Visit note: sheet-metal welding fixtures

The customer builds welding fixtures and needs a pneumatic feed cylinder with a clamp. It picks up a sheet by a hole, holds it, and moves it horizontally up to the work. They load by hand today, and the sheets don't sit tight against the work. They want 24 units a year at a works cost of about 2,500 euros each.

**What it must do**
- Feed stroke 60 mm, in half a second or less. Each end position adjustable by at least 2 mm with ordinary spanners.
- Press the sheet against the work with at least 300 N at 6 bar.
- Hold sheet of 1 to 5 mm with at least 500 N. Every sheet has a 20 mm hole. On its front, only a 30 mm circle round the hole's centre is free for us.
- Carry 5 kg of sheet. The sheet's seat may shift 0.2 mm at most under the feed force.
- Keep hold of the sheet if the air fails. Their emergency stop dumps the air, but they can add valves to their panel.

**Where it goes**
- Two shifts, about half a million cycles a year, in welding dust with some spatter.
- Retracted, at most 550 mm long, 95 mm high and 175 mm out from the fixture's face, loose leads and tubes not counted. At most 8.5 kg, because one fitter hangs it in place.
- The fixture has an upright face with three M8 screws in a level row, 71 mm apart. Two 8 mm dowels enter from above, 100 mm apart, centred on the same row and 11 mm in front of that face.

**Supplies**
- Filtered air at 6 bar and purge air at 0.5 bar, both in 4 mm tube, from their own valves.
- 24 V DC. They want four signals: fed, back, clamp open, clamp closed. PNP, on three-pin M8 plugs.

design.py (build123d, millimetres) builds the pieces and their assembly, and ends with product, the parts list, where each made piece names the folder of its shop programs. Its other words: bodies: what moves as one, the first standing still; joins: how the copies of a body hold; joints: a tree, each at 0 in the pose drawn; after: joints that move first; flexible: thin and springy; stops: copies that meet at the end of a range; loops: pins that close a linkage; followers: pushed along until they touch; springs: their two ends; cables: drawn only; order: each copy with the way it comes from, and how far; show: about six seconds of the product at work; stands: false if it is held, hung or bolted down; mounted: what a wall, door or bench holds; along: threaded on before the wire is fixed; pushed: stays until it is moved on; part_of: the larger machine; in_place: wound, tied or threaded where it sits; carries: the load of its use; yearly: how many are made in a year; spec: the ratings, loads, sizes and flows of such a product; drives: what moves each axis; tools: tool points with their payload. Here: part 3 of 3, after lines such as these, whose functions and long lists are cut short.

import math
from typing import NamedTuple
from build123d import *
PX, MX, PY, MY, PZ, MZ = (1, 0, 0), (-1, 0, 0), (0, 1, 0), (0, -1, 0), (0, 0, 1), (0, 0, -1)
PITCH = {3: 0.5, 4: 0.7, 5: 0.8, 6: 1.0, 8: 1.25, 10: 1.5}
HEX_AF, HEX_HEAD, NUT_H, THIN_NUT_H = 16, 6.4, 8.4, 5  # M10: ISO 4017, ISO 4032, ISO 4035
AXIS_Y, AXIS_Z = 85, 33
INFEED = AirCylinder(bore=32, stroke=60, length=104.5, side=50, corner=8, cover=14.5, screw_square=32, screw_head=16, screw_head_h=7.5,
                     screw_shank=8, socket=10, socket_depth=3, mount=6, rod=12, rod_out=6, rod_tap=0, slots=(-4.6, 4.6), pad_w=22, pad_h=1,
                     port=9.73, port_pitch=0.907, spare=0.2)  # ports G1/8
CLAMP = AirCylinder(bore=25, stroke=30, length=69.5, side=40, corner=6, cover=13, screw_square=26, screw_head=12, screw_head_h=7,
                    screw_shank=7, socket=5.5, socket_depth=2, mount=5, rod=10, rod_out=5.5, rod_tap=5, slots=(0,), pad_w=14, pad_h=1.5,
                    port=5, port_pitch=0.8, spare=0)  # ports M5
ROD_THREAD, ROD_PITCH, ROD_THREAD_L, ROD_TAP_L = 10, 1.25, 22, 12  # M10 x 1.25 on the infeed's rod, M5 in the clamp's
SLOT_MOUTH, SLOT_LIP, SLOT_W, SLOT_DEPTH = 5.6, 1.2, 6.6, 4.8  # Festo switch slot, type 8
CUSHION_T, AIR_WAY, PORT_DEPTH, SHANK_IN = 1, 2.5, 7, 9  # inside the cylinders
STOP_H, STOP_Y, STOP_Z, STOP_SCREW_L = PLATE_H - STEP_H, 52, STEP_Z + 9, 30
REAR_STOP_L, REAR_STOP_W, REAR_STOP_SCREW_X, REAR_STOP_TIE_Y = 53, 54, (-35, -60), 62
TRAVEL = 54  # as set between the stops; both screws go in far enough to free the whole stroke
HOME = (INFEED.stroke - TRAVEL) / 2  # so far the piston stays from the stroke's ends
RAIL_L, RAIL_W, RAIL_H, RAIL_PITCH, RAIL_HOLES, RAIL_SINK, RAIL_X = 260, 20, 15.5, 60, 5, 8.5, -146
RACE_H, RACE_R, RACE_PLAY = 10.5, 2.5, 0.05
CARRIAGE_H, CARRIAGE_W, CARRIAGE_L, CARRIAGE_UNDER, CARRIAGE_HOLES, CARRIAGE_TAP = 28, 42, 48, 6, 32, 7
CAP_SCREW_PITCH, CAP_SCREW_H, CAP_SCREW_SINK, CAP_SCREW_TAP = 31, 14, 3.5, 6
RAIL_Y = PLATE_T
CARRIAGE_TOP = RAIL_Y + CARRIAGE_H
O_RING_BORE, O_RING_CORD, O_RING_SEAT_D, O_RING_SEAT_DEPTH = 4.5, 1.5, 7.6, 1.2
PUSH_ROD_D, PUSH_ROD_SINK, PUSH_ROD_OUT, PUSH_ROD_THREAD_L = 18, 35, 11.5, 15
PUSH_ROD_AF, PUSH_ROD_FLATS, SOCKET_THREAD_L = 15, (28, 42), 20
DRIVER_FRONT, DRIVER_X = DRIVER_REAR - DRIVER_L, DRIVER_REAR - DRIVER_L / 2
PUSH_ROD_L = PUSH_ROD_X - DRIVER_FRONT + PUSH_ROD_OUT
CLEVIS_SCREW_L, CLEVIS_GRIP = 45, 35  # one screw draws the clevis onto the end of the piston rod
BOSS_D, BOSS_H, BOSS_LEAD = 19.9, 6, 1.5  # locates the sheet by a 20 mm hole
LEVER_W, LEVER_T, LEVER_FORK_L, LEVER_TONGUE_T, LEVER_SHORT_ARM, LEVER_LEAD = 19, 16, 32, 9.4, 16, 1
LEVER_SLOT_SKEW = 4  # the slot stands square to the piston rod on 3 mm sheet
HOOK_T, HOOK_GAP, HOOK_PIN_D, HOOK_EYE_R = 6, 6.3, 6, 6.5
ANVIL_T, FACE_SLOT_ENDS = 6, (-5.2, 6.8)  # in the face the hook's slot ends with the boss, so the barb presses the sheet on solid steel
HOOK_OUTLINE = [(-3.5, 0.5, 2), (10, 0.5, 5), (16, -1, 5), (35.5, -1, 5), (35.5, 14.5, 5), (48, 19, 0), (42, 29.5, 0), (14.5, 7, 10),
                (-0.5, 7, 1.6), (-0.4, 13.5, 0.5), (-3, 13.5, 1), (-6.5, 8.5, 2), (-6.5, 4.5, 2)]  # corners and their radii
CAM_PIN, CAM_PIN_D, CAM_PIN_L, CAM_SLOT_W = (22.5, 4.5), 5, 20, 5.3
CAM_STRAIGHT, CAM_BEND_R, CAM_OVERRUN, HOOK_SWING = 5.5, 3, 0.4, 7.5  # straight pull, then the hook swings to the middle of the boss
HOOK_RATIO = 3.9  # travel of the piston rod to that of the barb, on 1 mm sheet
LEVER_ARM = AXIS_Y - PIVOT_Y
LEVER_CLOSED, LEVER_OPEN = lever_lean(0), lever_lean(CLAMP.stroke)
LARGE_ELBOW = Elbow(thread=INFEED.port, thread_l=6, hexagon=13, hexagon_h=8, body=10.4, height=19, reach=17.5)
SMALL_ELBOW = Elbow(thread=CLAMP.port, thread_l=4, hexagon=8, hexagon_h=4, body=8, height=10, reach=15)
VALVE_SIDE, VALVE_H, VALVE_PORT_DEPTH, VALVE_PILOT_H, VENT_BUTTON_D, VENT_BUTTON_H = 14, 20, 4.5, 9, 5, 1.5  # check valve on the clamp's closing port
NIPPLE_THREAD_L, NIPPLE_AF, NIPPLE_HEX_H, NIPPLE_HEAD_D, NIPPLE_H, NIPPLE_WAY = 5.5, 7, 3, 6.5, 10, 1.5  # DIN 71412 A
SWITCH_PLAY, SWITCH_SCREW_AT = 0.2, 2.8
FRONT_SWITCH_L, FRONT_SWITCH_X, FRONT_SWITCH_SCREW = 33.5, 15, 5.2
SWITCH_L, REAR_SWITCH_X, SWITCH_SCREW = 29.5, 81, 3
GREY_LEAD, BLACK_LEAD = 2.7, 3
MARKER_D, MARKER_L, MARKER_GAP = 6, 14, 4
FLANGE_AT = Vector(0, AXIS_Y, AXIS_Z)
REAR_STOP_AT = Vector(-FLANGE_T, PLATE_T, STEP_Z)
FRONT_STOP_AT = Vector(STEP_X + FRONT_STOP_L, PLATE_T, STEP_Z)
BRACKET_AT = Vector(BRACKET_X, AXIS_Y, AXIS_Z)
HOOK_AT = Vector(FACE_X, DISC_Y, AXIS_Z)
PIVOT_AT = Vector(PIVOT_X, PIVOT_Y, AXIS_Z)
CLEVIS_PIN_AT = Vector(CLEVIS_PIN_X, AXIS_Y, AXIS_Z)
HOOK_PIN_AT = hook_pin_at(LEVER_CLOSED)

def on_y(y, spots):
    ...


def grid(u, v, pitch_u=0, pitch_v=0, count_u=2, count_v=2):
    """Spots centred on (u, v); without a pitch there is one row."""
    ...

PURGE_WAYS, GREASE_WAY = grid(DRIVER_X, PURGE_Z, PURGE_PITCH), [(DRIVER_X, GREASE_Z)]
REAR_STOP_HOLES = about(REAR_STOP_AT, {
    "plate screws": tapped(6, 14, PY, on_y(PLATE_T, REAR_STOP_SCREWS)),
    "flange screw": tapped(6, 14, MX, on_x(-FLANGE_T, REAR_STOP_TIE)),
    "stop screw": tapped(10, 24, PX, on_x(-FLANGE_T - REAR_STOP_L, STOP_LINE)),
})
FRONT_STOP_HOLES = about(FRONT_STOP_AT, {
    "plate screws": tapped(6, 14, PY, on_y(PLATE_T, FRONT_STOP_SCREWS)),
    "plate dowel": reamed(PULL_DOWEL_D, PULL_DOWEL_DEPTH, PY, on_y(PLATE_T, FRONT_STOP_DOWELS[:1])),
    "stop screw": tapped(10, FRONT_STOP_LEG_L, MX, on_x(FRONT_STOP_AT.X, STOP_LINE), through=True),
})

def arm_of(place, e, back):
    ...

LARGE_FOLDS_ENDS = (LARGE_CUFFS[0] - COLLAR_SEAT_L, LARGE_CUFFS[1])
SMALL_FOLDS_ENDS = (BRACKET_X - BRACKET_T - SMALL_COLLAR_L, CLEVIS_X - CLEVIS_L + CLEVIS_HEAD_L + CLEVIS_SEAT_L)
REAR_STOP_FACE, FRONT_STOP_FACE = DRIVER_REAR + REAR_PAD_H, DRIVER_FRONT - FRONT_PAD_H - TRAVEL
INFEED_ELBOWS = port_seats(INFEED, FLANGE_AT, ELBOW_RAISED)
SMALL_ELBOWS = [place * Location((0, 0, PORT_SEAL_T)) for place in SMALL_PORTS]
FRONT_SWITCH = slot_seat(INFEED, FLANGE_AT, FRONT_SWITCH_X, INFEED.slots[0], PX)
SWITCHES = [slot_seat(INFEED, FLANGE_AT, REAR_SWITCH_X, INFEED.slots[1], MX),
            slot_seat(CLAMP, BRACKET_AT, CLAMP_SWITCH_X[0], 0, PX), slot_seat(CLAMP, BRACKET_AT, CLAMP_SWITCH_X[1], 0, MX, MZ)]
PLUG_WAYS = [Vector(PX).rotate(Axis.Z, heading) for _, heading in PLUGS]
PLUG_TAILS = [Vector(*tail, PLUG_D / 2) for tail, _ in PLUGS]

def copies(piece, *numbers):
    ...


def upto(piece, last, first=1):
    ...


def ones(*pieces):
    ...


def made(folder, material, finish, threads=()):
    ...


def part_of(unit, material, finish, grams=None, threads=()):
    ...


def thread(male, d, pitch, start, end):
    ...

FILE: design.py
def cylinder_pieces(name, unit, c, barrel_grams):
    rod = (thread(False, c.rod_tap, PITCH[c.rod_tap], (-c.rod_out, 0, 0), (ROD_TAP_L - c.rod_out, 0, 0)) if c.rod_tap
           else thread(True, ROD_THREAD, ROD_PITCH, (-c.rod_out, 0, 0), (-c.rod_out - ROD_THREAD_L, 0, 0)))
    port = thread(False, c.port, c.port_pitch, (c.cover / 2, c.side / 2 + c.pad_h, 0), (c.cover / 2, c.side / 2 + c.pad_h - PORT_DEPTH, 0))
    mount = thread(False, c.mount, PITCH[c.mount], (0, 0, -c.socket_depth), (0, 0, -c.cover))
    shank = thread(True, c.screw_shank, 1, (0, 0, -c.cover), (0, 0, 1 - c.cover - SHANK_IN))
    corners = [thread(False, c.screw_shank, 1, (x, y, z), (x + way * SHANK_IN, y, z))
               for x, way in ((c.cover, 1), (c.length - c.cover, -1)) for y, z in grid(0, 0, c.screw_square, c.screw_square)]
    return {f"{name} barrel": part_of(unit, "aluminium 6063-T6", "aluminium", barrel_grams, corners),
            f"{name} front cover": part_of(unit, "aluminium 6061-T6", "aluminium", threads=[port]),
            f"{name} rear cover": part_of(unit, "aluminium 6061-T6", "aluminium", threads=[port]),
            f"{name} corner screw": part_of(unit, "bolt steel 23MnB4", "zinc steel", threads=[shank, mount] if c == INFEED else [shank]),
            f"{name} cushion": part_of(unit, "TPU", "#d9c9a0 plastic"),
            f"{name} rod seal": part_of(unit, "TPU", "black rubber"),
            f"{name} rod bush": part_of(unit, "sintered bronze", "bronze"),
            f"{name} rod": part_of(unit, "stainless steel 303", "stainless steel", threads=[rod]),
            f"{name} piston": part_of(unit, "aluminium 6061-T6", "aluminium"),
            f"{name} piston seal": part_of(unit, "TPU", "#d9c9a0 plastic"),
            f"{name} magnet": part_of(unit, "bonded ferrite", "#3a3432 plastic", 3)}


def cylinder_case(name):
    return ones(*(f"{name} {part}" for part in ("barrel", "front cover", "rear cover", "rod seal", "rod bush"))) + upto(f"{name} corner screw", 8) + upto(f"{name} cushion", 2)


def cylinder_output(name):
    return ones(*(f"{name} {part}" for part in ("rod", "piston", "piston seal", "magnet")))


def elbow_pieces(name, unit, e, pitch):
    return {f"{name} base": part_of(unit, "brass C360", "nickel", threads=[thread(True, e.thread, pitch, (0, 0, 0), (0, 0, -e.thread_l))]),
            f"{name} body": part_of(unit, "PBT-GF30", "#2e3033 plastic"),
            f"{name} ferrule": part_of(unit, "stainless steel 304", "stainless steel"),
            f"{name} release ring": part_of(unit, "acetal (POM)", "#2f76c4 plastic")}


def elbow(name, number):
    return [f"{name} {part}-{number}" for part in ("base", "body", "ferrule", "release ring")]


def elbow_joins(base, body, ferrule, release_ring):
    return [[body, base, "snap"], [ferrule, body, "press"], [release_ring, ferrule, "snap"]]


def air(bar, place, e, outlet):
    return {"of": "air", "bar": bar, "in": arm_of(place, e, 1).position, "out": outlet, "bore": 2}


def cylinder_flows(c, at, places, e):
    """From each elbow to its side of the piston."""
    rooms = (c.cover + CUSHION_T / 2, c.length - c.cover - CUSHION_T / 2)
    return [air(AIR_BAR, place, e, at + Vector(x, (c.bore + c.rod) / 4, 0)) for place, x in zip(places, rooms)]


def stop_joints(name, number, block, block_x, head_x):
    """A stop screw and its lock nut, which runs up to the head; they are set with two spanners."""
    screw = {"type": "screw", "at": (block_x, STOP_Y, STOP_Z), "pitch": PITCH[10]}
    inward, free = Vector(block_x - head_x, 0, 0).normalized(), abs(block_x - head_x) - HEX_HEAD - NUT_H
    return [screw | {"name": name, "on": "frame", "moves": name, "axis": inward, "range": [0, STOP_TURN], "after": {f"{name} nut": STOP_TURN}, "holds_by": [f"Stop nut-{number}", block]},
            screw | {"name": f"{name} nut", "on": name, "moves": f"{name} nut", "axis": -inward, "range": [0, round(360 * free / PITCH[10])]}]


def put(what, way=None, travel=None):
    return {"put": [what] if isinstance(what, str) else what} | ({"from": way, "travel": travel} if way else {})


def group(name, *steps):
    return {"group": name, "steps": list(steps)}


def lead(d, finish, body, switch_seat, length, plug, on_slide=(), on_frame=()):
    """From a switch on that body to its plug; it runs straight through the marker sleeve."""
    start = switch_seat * Location((length, 0, SLOT_DEPTH / 2))
    tail, way = PLUG_TAILS[plug], PLUG_WAYS[plug]
    stops = [(body, start.position), *(("slide", Vector(spot)) for spot in on_slide), *(("frame", Vector(spot)) for spot in on_frame),
             ("frame", tail - way * (MARKER_GAP + MARKER_L + 1)), ("frame", tail)]
    ways = [switch_seat.x_axis.direction, *(((b[1] - a[1]).normalized() + (c[1] - b[1]).normalized()).normalized() for a, b, c in zip(stops, stops[1:], stops[2:-1])), way, way]
    return {"d": d, "finish": finish, "through": [[b, spot, heading] for (b, spot), heading in zip(stops, ways)]}


ALUMINIUM = "aluminium 6061-T6"
CARRIAGE_UNIT = "ball carriage EGH20CA for a 20 mm profile rail, with top grease ports"
LARGE_BELLOWS_UNIT, SMALL_BELLOWS_UNIT = "NBR bellows 66 mm, 5 folds, cuffs 44", "NBR bellows 49 mm, 2 folds, cuffs 44 and 28"
FRONT_SWITCH_UNIT, SWITCH_UNIT = "magnetic cylinder switch SMT-8F, 24 V PNP", "magnetic cylinder switch BMF 307, 24 V PNP"
PLUG_UNIT = "moulded M8 plug, 3 pins, 30 V 3 A"
AIR_BAR, PURGE_BAR, PAYLOAD_KG = 6, 0.5, 5
STOP_TURN = 360 * HOME / PITCH[10]
PUSH = {c: round(AIR_BAR / 10 * math.pi / 4 * c.bore ** 2) for c in (INFEED, CLAMP)}
PULL = {c: round(AIR_BAR / 10 * math.pi / 4 * (c.bore ** 2 - c.rod ** 2)) for c in (INFEED, CLAMP)}
CLAMP_FORCE = round(PULL[CLAMP] * HOOK_RATIO)
SWITCH_THREAD = thread(False, 2, 0.4, (SWITCH_SCREW_AT, 0, SLOT_DEPTH - SLOT_LIP), (SWITCH_SCREW_AT, 0, 0))
SWITCH_SCREW_THREAD = thread(True, 2, 0.4, (0, 0, SLOT_DEPTH - SLOT_LIP), (0, 0, 0))
ROD_SOCKET_THREAD = thread(False, ROD_THREAD, ROD_PITCH, (0, 0, 0), (-SOCKET_THREAD_L, 0, 0))
REAR_STOP_THREAD, FRONT_STOP_THREAD = (thread(False, h.size, h.pitch, h.at[0], h.at[0] + Vector(h.way) * h.size_depth) for h in (REAR_STOP_HOLES["stop screw"], FRONT_STOP_HOLES["stop screw"]))
HOOK_ASIDE = (sum(FACE_SLOT_ENDS) - HOOK_OUTLINE[0][1] - HOOK_OUTLINE[9][1]) / 2  # so far across, the barb passes the slot in the face

product = {
    "name": "Pneumatic infeed slide with pull-down clamp",
    "yearly": 24,
    "part_of": "sheet-metal welding fixture",
    "stands": False,
    "mounted": ["Mounting bar-1"],
    "pieces": {
        "Side plate": made("side_plate", ALUMINIUM, "aluminium"),
        "Mounting bar": made("mounting_bar", ALUMINIUM, "aluminium"),
        "Flange plate": made("flange_plate", ALUMINIUM, "aluminium"),
        "Rear stop block": made("rear_stop_block", ALUMINIUM, "aluminium", [REAR_STOP_THREAD]),
        "Front stop block": made("front_stop_block", ALUMINIUM, "aluminium", [FRONT_STOP_THREAD]),
        "Slide": made("slide", ALUMINIUM, "aluminium"),
        "Driver": made("driver", ALUMINIUM, "aluminium"),
        "Clamp bracket": made("clamp_bracket", ALUMINIUM, "aluminium"),
        "Large collar": made("large_collar", ALUMINIUM, "aluminium"),
        "Small collar": made("small_collar", ALUMINIUM, "aluminium"),
        "Push rod": made("push_rod", "steel C45", "blackened steel", [ROD_SOCKET_THREAD, thread(True, 10, PITCH[10], (-PUSH_ROD_L, 0, 0), (PUSH_ROD_THREAD_L - PUSH_ROD_L, 0, 0))]),
        "Rear stop pad": made("rear_stop_pad", "tool steel O1", "blackened steel"),
        "Front stop pad": made("front_stop_pad", "tool steel O1", "blackened steel"),
        "Clevis": made("clevis", "steel C45", "zinc steel"),
        "Nose": made("nose", "steel C45", "blackened steel"),
        "Clamping disc": made("clamping_disc", "case-hardening steel 16MnCr5", "blackened steel"),
        "Lever": made("lever", "alloy steel 42CrMo4", "blackened steel"),
        "Pivot pin": made("pivot_pin", "tool steel O1", "blackened steel"),
        "Hook": made("hook", "tool steel O1", "blackened steel"),
        **cylinder_pieces("Infeed", "compact air cylinder ADVU-32-60-A-P-A, double acting, 10 bar", INFEED, 270),
        **cylinder_pieces("Clamp", "compact air cylinder ADVU-25-30-P-A, double acting, 10 bar", CLAMP, 100),
        **elbow_pieces("Elbow", "push-in elbow QSL-1/8-4, 10 bar", LARGE_ELBOW, INFEED.port_pitch),
        **elbow_pieces("Small elbow", "push-in elbow QSML-M5-4, 10 bar", SMALL_ELBOW, CLAMP.port_pitch),
        "Port sealing ring": part_of("sealing ring for M5 ports", "PA6", "#e8e4d8 plastic"),
        "Check valve": part_of("pilot-operated check valve with hand vent, M5 ports, 10 bar", "brass C360", "nickel", threads=[
            thread(True, CLAMP.port, CLAMP.port_pitch, (0, 0, 0), (0, 0, -SMALL_ELBOW.thread_l)),
            thread(False, CLAMP.port, CLAMP.port_pitch, (0, 0, VALVE_H), (0, 0, VALVE_H - VALVE_PORT_DEPTH)),
            thread(False, CLAMP.port, CLAMP.port_pitch, (VALVE_SIDE / 2, 0, VALVE_PILOT_H), (VALVE_SIDE / 2 - VALVE_PORT_DEPTH, 0, VALVE_PILOT_H))]),
        "Rail": part_of(f"profile rail EGR20 x {RAIL_L}, hardened and ground", "bearing steel 100Cr6", "steel", 540),
        "Carriage": part_of(CARRIAGE_UNIT, "bearing steel 100Cr6", "steel", 220,
                            [thread(False, 5, PITCH[5], (x, y, CARRIAGE_H), (x, y, CARRIAGE_H - CARRIAGE_TAP)) for x, y in grid(0, 0, CARRIAGE_HOLES, CARRIAGE_HOLES)]
                            + [thread(False, 3, PITCH[3], (x, y, CAP_SCREW_H), (x - math.copysign(CAP_SCREW_TAP, x), y, CAP_SCREW_H)) for x, y in grid(0, 0, CARRIAGE_L, CAP_SCREW_PITCH)]),

        "End cap screw": part_of(CARRIAGE_UNIT, "bolt steel 23MnB4", "blackened steel", threads=[thread(True, 3, PITCH[3], (0, 0, 0), (0, 0, -12))]),
        "Carriage end cap": part_of(CARRIAGE_UNIT, "acetal (POM)", "#1f7a4a plastic", 10),
        # Each bellows is one moulding, drawn as folds and two cuffs
        "Large bellows": part_of(LARGE_BELLOWS_UNIT, "rubber NBR", "black rubber"),
        "Large cuff": part_of(LARGE_BELLOWS_UNIT, "rubber NBR", "black rubber"),
        "Small bellows": part_of(SMALL_BELLOWS_UNIT, "rubber NBR", "black rubber"),
        "Collar cuff": part_of(SMALL_BELLOWS_UNIT, "rubber NBR", "black rubber"),
        "Clevis cuff": part_of(SMALL_BELLOWS_UNIT, "rubber NBR", "black rubber"),
        "Large clip": part_of("ear clip 47 x 5", "spring steel", "blackened steel"),
        "Small clip": part_of("ear clip 31 x 5", "spring steel", "blackened steel"),
        "Worm clip": part_of("worm-drive hose clip DIN 3017 32-50 x 9", "steel DC01", "zinc steel"),
        "Grease nipple": part_of("grease nipple DIN 71412 A M6", "free-cutting steel 11SMnPb30", "zinc steel", threads=[thread(True, 6, PITCH[6], (0, 0, 0), (0, 0, -NIPPLE_THREAD_L))]),
        "Front switch": part_of(FRONT_SWITCH_UNIT, "PA6", "black plastic", threads=[SWITCH_THREAD]),
        "Front switch screw": part_of(FRONT_SWITCH_UNIT, "stainless steel 303", "stainless steel", threads=[SWITCH_SCREW_THREAD]),
        "Switch": part_of(SWITCH_UNIT, "PA6", "black plastic", threads=[SWITCH_THREAD]),
        "Switch screw": part_of(SWITCH_UNIT, "stainless steel 303", "stainless steel", threads=[SWITCH_SCREW_THREAD]),
        "Plug": part_of(PLUG_UNIT, "PVC", "black plastic"),
        "Plug nut": part_of(PLUG_UNIT, "brass C360", "nickel"),
        "Marker sleeve": part_of("cable marker sleeve for a 3 mm lead", "PVC", "#4a4a3c plastic"),
        "Tag": part_of("self-adhesive device tag, blank", "PVC", "#e2c418 plastic"),
        "Rating plate": part_of("self-adhesive rating plate of a cylinder, blank", "PET", "#b4b4b2 plastic"),
        "Cable tie": part_of("cable tie 2.5 mm", "PA6", "#d8d5ca plastic") | {"flexible": True},
        "Lever bush": part_of("plain bush 8 x 10 x 4", "sintered bronze", "bronze"),
        "Guide bush": part_of("plain bush ISO 3547 14 x 16 x 12, PTFE-lined", "phosphor bronze", "bronze"),
        "Push rod washer": part_of("thick washer DIN 7349 10.5", "steel C45", "zinc steel"),
        "Clevis pin": part_of("clevis pin 10 x 20 with head and circlip groove, hardened", "case-hardening steel 16MnCr5", "blackened steel"),
        "Circlip": part_of("circlip DIN 471 10 x 1", "spring steel", "blackened steel") | {"flexible": True},
        "Pull dowel": part_of("dowel pin ISO 8735 6 x 24 with pulling thread", "bearing steel 100Cr6", "steel"),
        **{name: part_of(f"hardened dowel pin ISO 8734 {d} x {length}", "bearing steel 100Cr6", "steel") for name, d, length in (
            ("Hook pin", HOOK_PIN_D, LEVER_T), ("Cam pin", CAM_PIN_D, CAM_PIN_L))},
        "Stop screw": {"bought": f"ISO4017 M10x{STOP_SCREW_L}", "finish": "blackened steel"},  # the kind with an undercut, so that its nut runs up to the head
        **{name: {"bought": size, "finish": "zinc steel"} for name, size in {
            "Frame screw": "ISO4762 M6x20", "Cylinder screw": "ISO4762 M6x20", "Bar screw": "ISO4762 M8x20", "Rail screw": "ISO4762 M5x16",
            "Carriage screw": "ISO4762 M5x10", "Driver screw": "ISO4762 M6x45", "Collar screw": "ISO4762 M4x16", "Bracket screw": "ISO4762 M4x12",
            "Through screw": "ISO4762 M4x75", "Nose screw": "ISO4762 M5x40", "Disc screw": "ISO4762 M4x20", "Stop nut": "ISO4032 M10",
            "Rod nut": "ISO4035 M10x1.25", "Push rod nut": "ISO7040 M10", "Clevis screw": f"ISO4762 M{CLAMP.rod_tap}x{CLEVIS_SCREW_L}"}.items()},
        **{name: {"bought": size} for name, size in {
            "Bar dowel": "ISO2338 6x20", "Slide dowel": "ISO2338 5x20", "Small dowel": "ISO2338 4x14", "O-ring": f"ORING {O_RING_BORE}x{O_RING_CORD}"}.items()},
    },
    "bodies": {
        "frame": ["Side plate-1"],
        "slide": [*ones("Slide", "Driver", "Push rod", "Push rod washer", "Push rod nut", "Rod nut", "Grease nipple", "Clamp bracket", "Small collar", "Small bellows",
                        "Guide bush", "Collar cuff", "Worm clip", "Nose", "Clamping disc", "Pivot pin", "Cam pin"), "Rating plate-2",
                  *cylinder_output("Infeed"), *cylinder_case("Clamp"), "Large collar-2", "Large cuff-2", "Large clip-2", *copies("Collar screw", 3, 4),
                  *upto("Carriage", 2), *upto("Carriage end cap", 4), *upto("End cap screw", 8), *upto("Carriage screw", 8), *upto("O-ring", 4), *upto("Driver screw", 4),
                  *upto("Slide dowel", 4), *upto("Small dowel", 2), *ones("Rear stop pad", "Front stop pad"), *upto("Bracket screw", 2), *upto("Through screw", 4),
                  *upto("Nose screw", 4), *upto("Disc screw", 4), *copies("Switch", 2, 3), *copies("Switch screw", 2, 3), *upto("Port sealing ring", 6), "Check valve-1",
                  *(part for number in (1, 2, 3, 4, 5) for part in elbow("Small elbow", number))],
        "clamp rod": [*cylinder_output("Clamp"), *ones("Clevis", "Clevis screw", "Clevis pin", "Circlip", "Clevis cuff", "Small clip")],
        "lever": [*ones("Lever", "Hook pin"), *upto("Lever bush", 2)],
        "hook": ["Hook-1"],
        "rear stop": ["Stop screw-1"],
        "rear stop nut": ["Stop nut-1"],
        "front stop": ["Stop screw-2"],
        "front stop nut": ["Stop nut-2"],
    },
    "joins": [
        *([dowel, "Side plate-1", "press"] for dowel in upto("Pull dowel", 4) + upto("Bar dowel", 2)),
        *([dowel, "Slide-1", "press"] for dowel in copies("Slide dowel", 3, 4) + ["Small dowel-1"]),
        *([piece, "Driver-1", "press"] for piece in ones("Rear stop pad", "Front stop pad") + copies("Slide dowel", 1, 2)),
        *([piece, "Lever-1", "press"] for piece in upto("Lever bush", 2) + ["Hook pin-1"]),
        ["Small dowel-2", "Nose-1", "press"], ["Pivot pin-1", "Nose-1", "press"], ["Small collar-1", "Clamp bracket-1", "press"],
        ["Guide bush-1", "Small collar-1", "press"], ["Cam pin-1", "Clamping disc-1", "press"], ["Circlip-1", "Clevis pin-1", "snap"],
        *([clip, cuff, "clamp"] for clip, cuff in (("Large clip-1", "Large cuff-1"), ("Large clip-2", "Large cuff-2"), ("Worm clip-1", "Collar cuff-1"), ("Small clip-1", "Clevis cuff-1"))),
        # The cuffs are stretched over their seats and held there by the clips
        *([cuff, seat, "press"] for cuff, seat in (("Large cuff-1", "Large collar-1"), ("Large cuff-2", "Large collar-2"), ("Collar cuff-1", "Small collar-1"), ("Clevis cuff-1", "Clevis-1"))),
        *(join for name, count in (("Elbow", 2), ("Small elbow", 5)) for number in range(1, count + 1) for join in elbow_joins(*elbow(name, number))),
        *([tag, "Infeed barrel-1", "glue"] for tag in upto("Tag", 2) + ["Rating plate-1"]), ["Rating plate-2", "Clamp barrel-1", "glue"],
        *([tie, sleeve, "tie"] for tie, sleeve in zip(upto("Cable tie", 4), upto("Marker sleeve", 4))),
    ],
    "joints": [
        {"name": "infeed", "type": "slide", "on": "frame", "moves": "slide", "at": (DRIVER_X, RAIL_Y + RACE_H, AXIS_Z), "axis": MX, "range": [-HOME, TRAVEL + HOME],
         "after": {name: STOP_TURN for name in ("rear stop nut", "rear stop", "front stop nut", "front stop")}},
        {"name": "clamp", "type": "slide", "on": "slide", "moves": "clamp rod", "at": BRACKET_AT, "axis": MX, "range": [0, CLAMP.stroke]},
        {"name": "lever", "type": "hinge", "on": "slide", "moves": "lever", "at": PIVOT_AT, "axis": PZ, "range": [0, LEVER_CLOSED - LEVER_OPEN]},
        {"name": "hook", "type": "hinge", "on": "lever", "moves": "hook", "at": HOOK_PIN_AT, "axis": PZ, "range": [HOOK_SWING + LEVER_OPEN - LEVER_CLOSED - 2, 2]},  # the cam pin keeps it short of both ends
        *stop_joints("rear stop", 1, "Rear stop block-1", REAR_STOP_AT.X - REAR_STOP_L, REAR_STOP_FACE),
        *stop_joints("front stop", 2, "Front stop block-1", FRONT_STOP_AT.X, FRONT_STOP_FACE),
    ],
    "loops": [{"between": ["lever", "clamp rod"], "type": "slot", "at": CLEVIS_PIN_AT, "axis": PZ, "along": Vector(PY).rotate(Axis.Z, LEVER_SLOT_SKEW - LEVER_CLOSED)}],
    "followers": [{"joint": "hook", "between": ["Hook-1", "Cam pin-1"], "pushed": True}],
    "stops": [{"joint": "infeed", "at": -HOME, "between": ["Rear stop pad-1", "Stop screw-1"]},
              {"joint": "infeed", "at": TRAVEL + HOME, "between": ["Front stop pad-1", "Stop screw-2"]},
              {"joint": "clamp", "at": 0, "between": ["Clamp piston-1", "Clamp cushion-2"]},
              {"joint": "clamp", "at": CLAMP.stroke, "between": ["Clamp piston-1", "Clamp cushion-1"]}],
    # Rated is each cylinder's pull and peak its push, both at 6 bar; the host's throttles set the speeds
    "drives": [{"joint": "infeed", "by": ["Infeed barrel-1", "Infeed piston-1"], "rated": PULL[INFEED], "peak": PUSH[INFEED], "speed": 200, "brake": False},
               {"joint": "clamp", "by": ["Clamp barrel-1", "Clamp piston-1"], "rated": PULL[CLAMP], "peak": PUSH[CLAMP], "speed": 150, "brake": False}],
    "tools": [{"on": "Clamping disc-1", "at": HOOK_AT, "payload_kg": PAYLOAD_KG}],
    "springs": [{"copy": "Large bellows-1", "from": ["frame", (LARGE_FOLDS_ENDS[0], AXIS_Y, AXIS_Z)], "to": ["slide", (LARGE_FOLDS_ENDS[1], AXIS_Y, AXIS_Z)]},
                {"copy": "Small bellows-1", "from": ["slide", (SMALL_FOLDS_ENDS[0], AXIS_Y, AXIS_Z)], "to": ["clamp rod", (SMALL_FOLDS_ENDS[1], AXIS_Y, AXIS_Z)]}],
    # Supplies, all from the host machine: air at 6 bar from one 5/2 valve with exhaust throttles to each cylinder's two elbows
    # (its stop button dumps the air; the check valve on the clamp's closing port then keeps it shut, and a T-piece in the opening tube feeds the pilot port);
    # purge air at 0.5 bar to the driver's two elbows; fused 24 V DC, 10 mA a switch, on pins 1 and 3 of each M8 plug.
    # Each switch reports on pin 4 of its own three-core lead: infeed forward (plug 1), infeed back (2), clamp open (3), clamp closed (4).
    "cables": [
        lead(GREY_LEAD, "#77797c rubber", "frame", FRONT_SWITCH, FRONT_SWITCH_L, 0,
             on_frame=[(70, 80.4, 56.4), (98, 80.4, 56), (112, 86, 51), (117, 101, 40), (122, 120, 27), (119, 138, 18), (104, 145, 14), (85, 145, 12.5), (60, 142, 7),
                       (44, 150, 7), (42, 165, 12), (57, 177, 4), (77, 174, 1.5), (96, 177, 1.5), (104, 166, 2), (93, 158, 4)]),
        lead(BLACK_LEAD, "black rubber", "frame", SWITCHES[0], SWITCH_L, 1,
             on_frame=[(42, 90, 61), (39, 93, 71), (45, 97, 81), (62, 99, 83), (86, 95, 79), (104, 94, 69), (118, 95, 50), (127, 100, 31), (127, 103, 15), (119, 107, 6)]),
        lead(GREY_LEAD, "#77797c rubber", "slide", SWITCHES[1], SWITCH_L, 2,
             on_slide=[(-184, 85, 53), (-173, 92, 59), (-167, 112, 57)],
             on_frame=[(-166, 145, 42), (-173, 164, 27), (-192, 161, 13), (-216, 156, 3), (-241, 156, 1.5), (-250, 152, 9), (-241, 149, 17), (-226, 160, 11)]),
        lead(GREY_LEAD, "#77797c rubber", "slide", SWITCHES[2], SWITCH_L, 3,
             on_slide=[(-227, 86, 11), (-236, 97, 5), (-241, 116, 2)],
             on_frame=[(-237, 140, 1.5), (-218, 150, 1.5), (-196, 154, 1.5), (-186, 156, 9), (-194, 152, 18), (-208, 149, 18), (-218, 152, 12), (-216, 160, 6)]),
    ],
    "order": [  # socket screws go in with thread locker; the hook's pins and slots and the push rod's neck are greased; clips are closed once their cuffs are seated
        group("large bellows", put(["Large bellows-1", *upto("Large cuff", 2)]), put("Large clip-1", PX, 15), put("Large clip-2", MX, 15)),
        group("infeed drive",
              put(cylinder_case("Infeed") + cylinder_output("Infeed")),
              put("Rod nut-1", MX, 30), put("Push rod-1", MX, 20),  # locked now, while nut and flats stand free on the bare cylinder
              put(["Front switch-1", "Front switch screw-1"], PX, 95), put(["Switch-1", "Switch screw-1"], PX, 60), put([*upto("Tag", 2), "Rating plate-1"], PZ, 10),
              put(elbow("Elbow", 1), PY, 15), put(elbow("Elbow", 2), PY, 15),
              put("Flange plate-1", MX, 175), put(upto("Cylinder screw", 4), MX, 25), put("Large collar-1", MX, 165), put(copies("Collar screw", 1, 2), MX, 25),
              put("@large bellows", MX, 155)),
        group("driver",
              put("Driver-1"), put(copies("Slide dowel", 1, 2), MY, 30), put("Rear stop pad-1", PX, 15), put("Front stop pad-1", MX, 15),
              put("Large collar-2", PX, 15), put(copies("Collar screw", 3, 4), PX, 25),
              put("Grease nipple-1", PY, 15), put(copies("Port sealing ring", 3, 4), PY, 10), put(elbow("Small elbow", 3), PY, 15), put(elbow("Small elbow", 4), PY, 15)),
        group("small bellows", put(ones("Small bellows", "Collar cuff", "Clevis cuff")), put("Worm clip-1", PX, 15), put("Small clip-1", MX, 15)),
        group("guide", put("Small collar-1"), put("Guide bush-1", PX, 45)),
        group("bracket", put("Clamp bracket-1"), put("@guide", MX, 15)),
        group("clamp drive",
              put(cylinder_case("Clamp") + cylinder_output("Clamp")), put("Rating plate-2", PZ, 10),
              put(["Switch-2", "Switch screw-2"], PX, 65), put(["Switch-3", "Switch screw-3"], PX, 50),
              put("Port sealing ring-6", PY, 10), put("Check valve-1", PY, 15), put("Port sealing ring-5", PX, 10), put(elbow("Small elbow", 5), PX, 15),
              put(copies("Port sealing ring", 1, 2), PY, 10), put(elbow("Small elbow", 1), PY, 15), put(elbow("Small elbow", 2), PY, 15),
              put("@bracket", MX, 35), put(upto("Through screw", 4), PX, 80), put("@small bellows", MX, 40), put("Clevis-1", MX, 60),
              put("Clevis screw-1", MX, 95)),  # tightened through the fork, with the head held and the shank centred by its guide
        group("hook and disc",
              put("Lever-1"), put("Lever bush-1", PZ, 10), put("Lever bush-2", MZ, 10), put("Hook-1", MX, 30), put("Hook pin-1", PZ, 20),
              put("Clamping disc-1") | {"path": [(0, -HOOK_ASIDE, 0), (-40, 0, 0)]}, put("Cam pin-1", PZ, 30)),
        group("slide",  # all pins are pressed in before the slide goes onto the ball carriages
              put("Slide-1"), put("Small dowel-1", PY, 20),
              put(copies("Slide dowel", 3, 4), MX, 20), put("Nose-1", MX, 30), put(upto("Nose screw", 4), MX, 65), put("Small dowel-2", MX, 15),
              put("@hook and disc", MX, 60), put(upto("Disc screw", 4), MX, 35),
              put("Pivot pin-1", PZ, 55),  # the lever is held by its tongue; the pin's thinner tip finds the bushes
              put(copies("O-ring", 1, 2), MY, 30)),
        group("rear stop screw", put("Stop screw-1"), put("Stop nut-1", PX, 25)),
        group("front stop screw", put("Stop screw-2"), put("Stop nut-2", MX, 35)),
        group("rear stop", put("Rear stop block-1"), put("@rear stop screw", MX, 25)),
        group("front stop", put("Front stop block-1"), put("@front stop screw", PX, 25)),
        put("Side plate-1"), put(upto("Bar dowel", 2), MY, 20), put("Mounting bar-1", MY, 20), put(upto("Bar screw", 2), PY, 35),
        put("Rail-1", PY, 20), put(upto("Rail screw", RAIL_HOLES), PY, 30),  # tightened with the rail pushed against its shoulder
        put(["Carriage-2", *copies("Carriage end cap", 3, 4), *upto("End cap screw", 8, 5)], PX, 210),
        put(["Carriage-1", *copies("Carriage end cap", 1, 2), *upto("End cap screw", 4)], PX, 120),
        put("@slide", PY, 70), put(upto("Carriage screw", 8), PY, 30),  # tightened on the rail, with the channel's datum wall pushed against both carriages
        put(copies("O-ring", 3, 4), PY, 10), put("@driver", PY, 40), put(upto("Driver screw", 4), PY, 65),
        put("@infeed drive", PX, 175), put(copies("Pull dowel", 1, 2), MY, 30), put(copies("Frame screw", 1, 2, 3), MY, 30),
        put("Push rod washer-1", MX, 20), put("Push rod nut-1", MX, 20),
        put("@clamp drive", PY, 60), put(upto("Bracket screw", 2), PY, 65), put("Clevis pin-1", MZ, 30), put("Circlip-1", PZ, 10),
        put("@rear stop", PZ, 30), put(copies("Frame screw", 4, 5), MY, 30), put("Frame screw-8", PX, 30),
        put("@front stop", PZ, 30), put(copies("Pull dowel", 3, 4), MY, 30), put(copies("Frame screw", 6, 7), MY, 30),
        # Plugs and sleeves come on the switches' leads
        *(put([f"Plug-{n}", f"Plug nut-{n}"], PZ, 20) for n in (1, 2, 3, 4)), put(upto("Marker sleeve", 4), PZ, 20), put(upto("Cable tie", 4)) | {"in_place": "tied"},
    ],
    "show": [{"move": {"clamp": CLAMP.stroke}, "seconds": 0.9}, {"move": {"infeed": TRAVEL}, "seconds": 1.2},
             {"move": {"clamp": 0}, "seconds": 1.0}, {"move": {"clamp": CLAMP.stroke}, "seconds": 1.0},
             {"move": {"infeed": 0}, "seconds": 1.2}, {"move": {"clamp": 0}, "seconds": 0.7}],
    "carries": [{"on": ["Clamping disc-1"], "newtons": round(9.81 * PAYLOAD_KG)}],
    "spec": {
        "size": [480, None, 80], "grams": 7000, "volts": 24,
        "mates": [["Mounting bar-1", "M8"]],
        "work": [{"drive": "infeed", "by": "fluid", "out": "infeed", "travel": INFEED.stroke, "newtons": round(0.7 * PUSH[INFEED]), "rated": PUSH[INFEED]},
                 {"drive": "clamp", "by": "fluid", "out": "lever", "travel": round(LEVER_CLOSED - LEVER_OPEN), "newtons": round(0.7 * PULL[CLAMP] * LEVER_ARM), "rated": PULL[CLAMP]}],
        "loads": [{"on": "Clamping disc-1", "newtons": PUSH[INFEED], "way": PX, "at": HOOK_AT + Vector(0, 0, -BOSS_D * 3 / 4)},
                  {"on": "Hook-1", "newtons": CLAMP_FORCE, "way": MX, "at": HOOK_AT + Vector(-0.5, 12, 0)},
                  {"in": "Infeed barrel-1", "bar": 10}, {"in": "Clamp barrel-1", "bar": 10}],
        "flows": [*cylinder_flows(INFEED, FLANGE_AT, INFEED_ELBOWS, LARGE_ELBOW), *cylinder_flows(CLAMP, BRACKET_AT, SMALL_ELBOWS, SMALL_ELBOW),
                  *(air(PURGE_BAR, place, SMALL_ELBOW, spot) for place, spot in zip(SMALL_ELBOWS[2:], on_y(CARRIAGE_TOP + 1, PURGE_WAYS)))],
    },
}
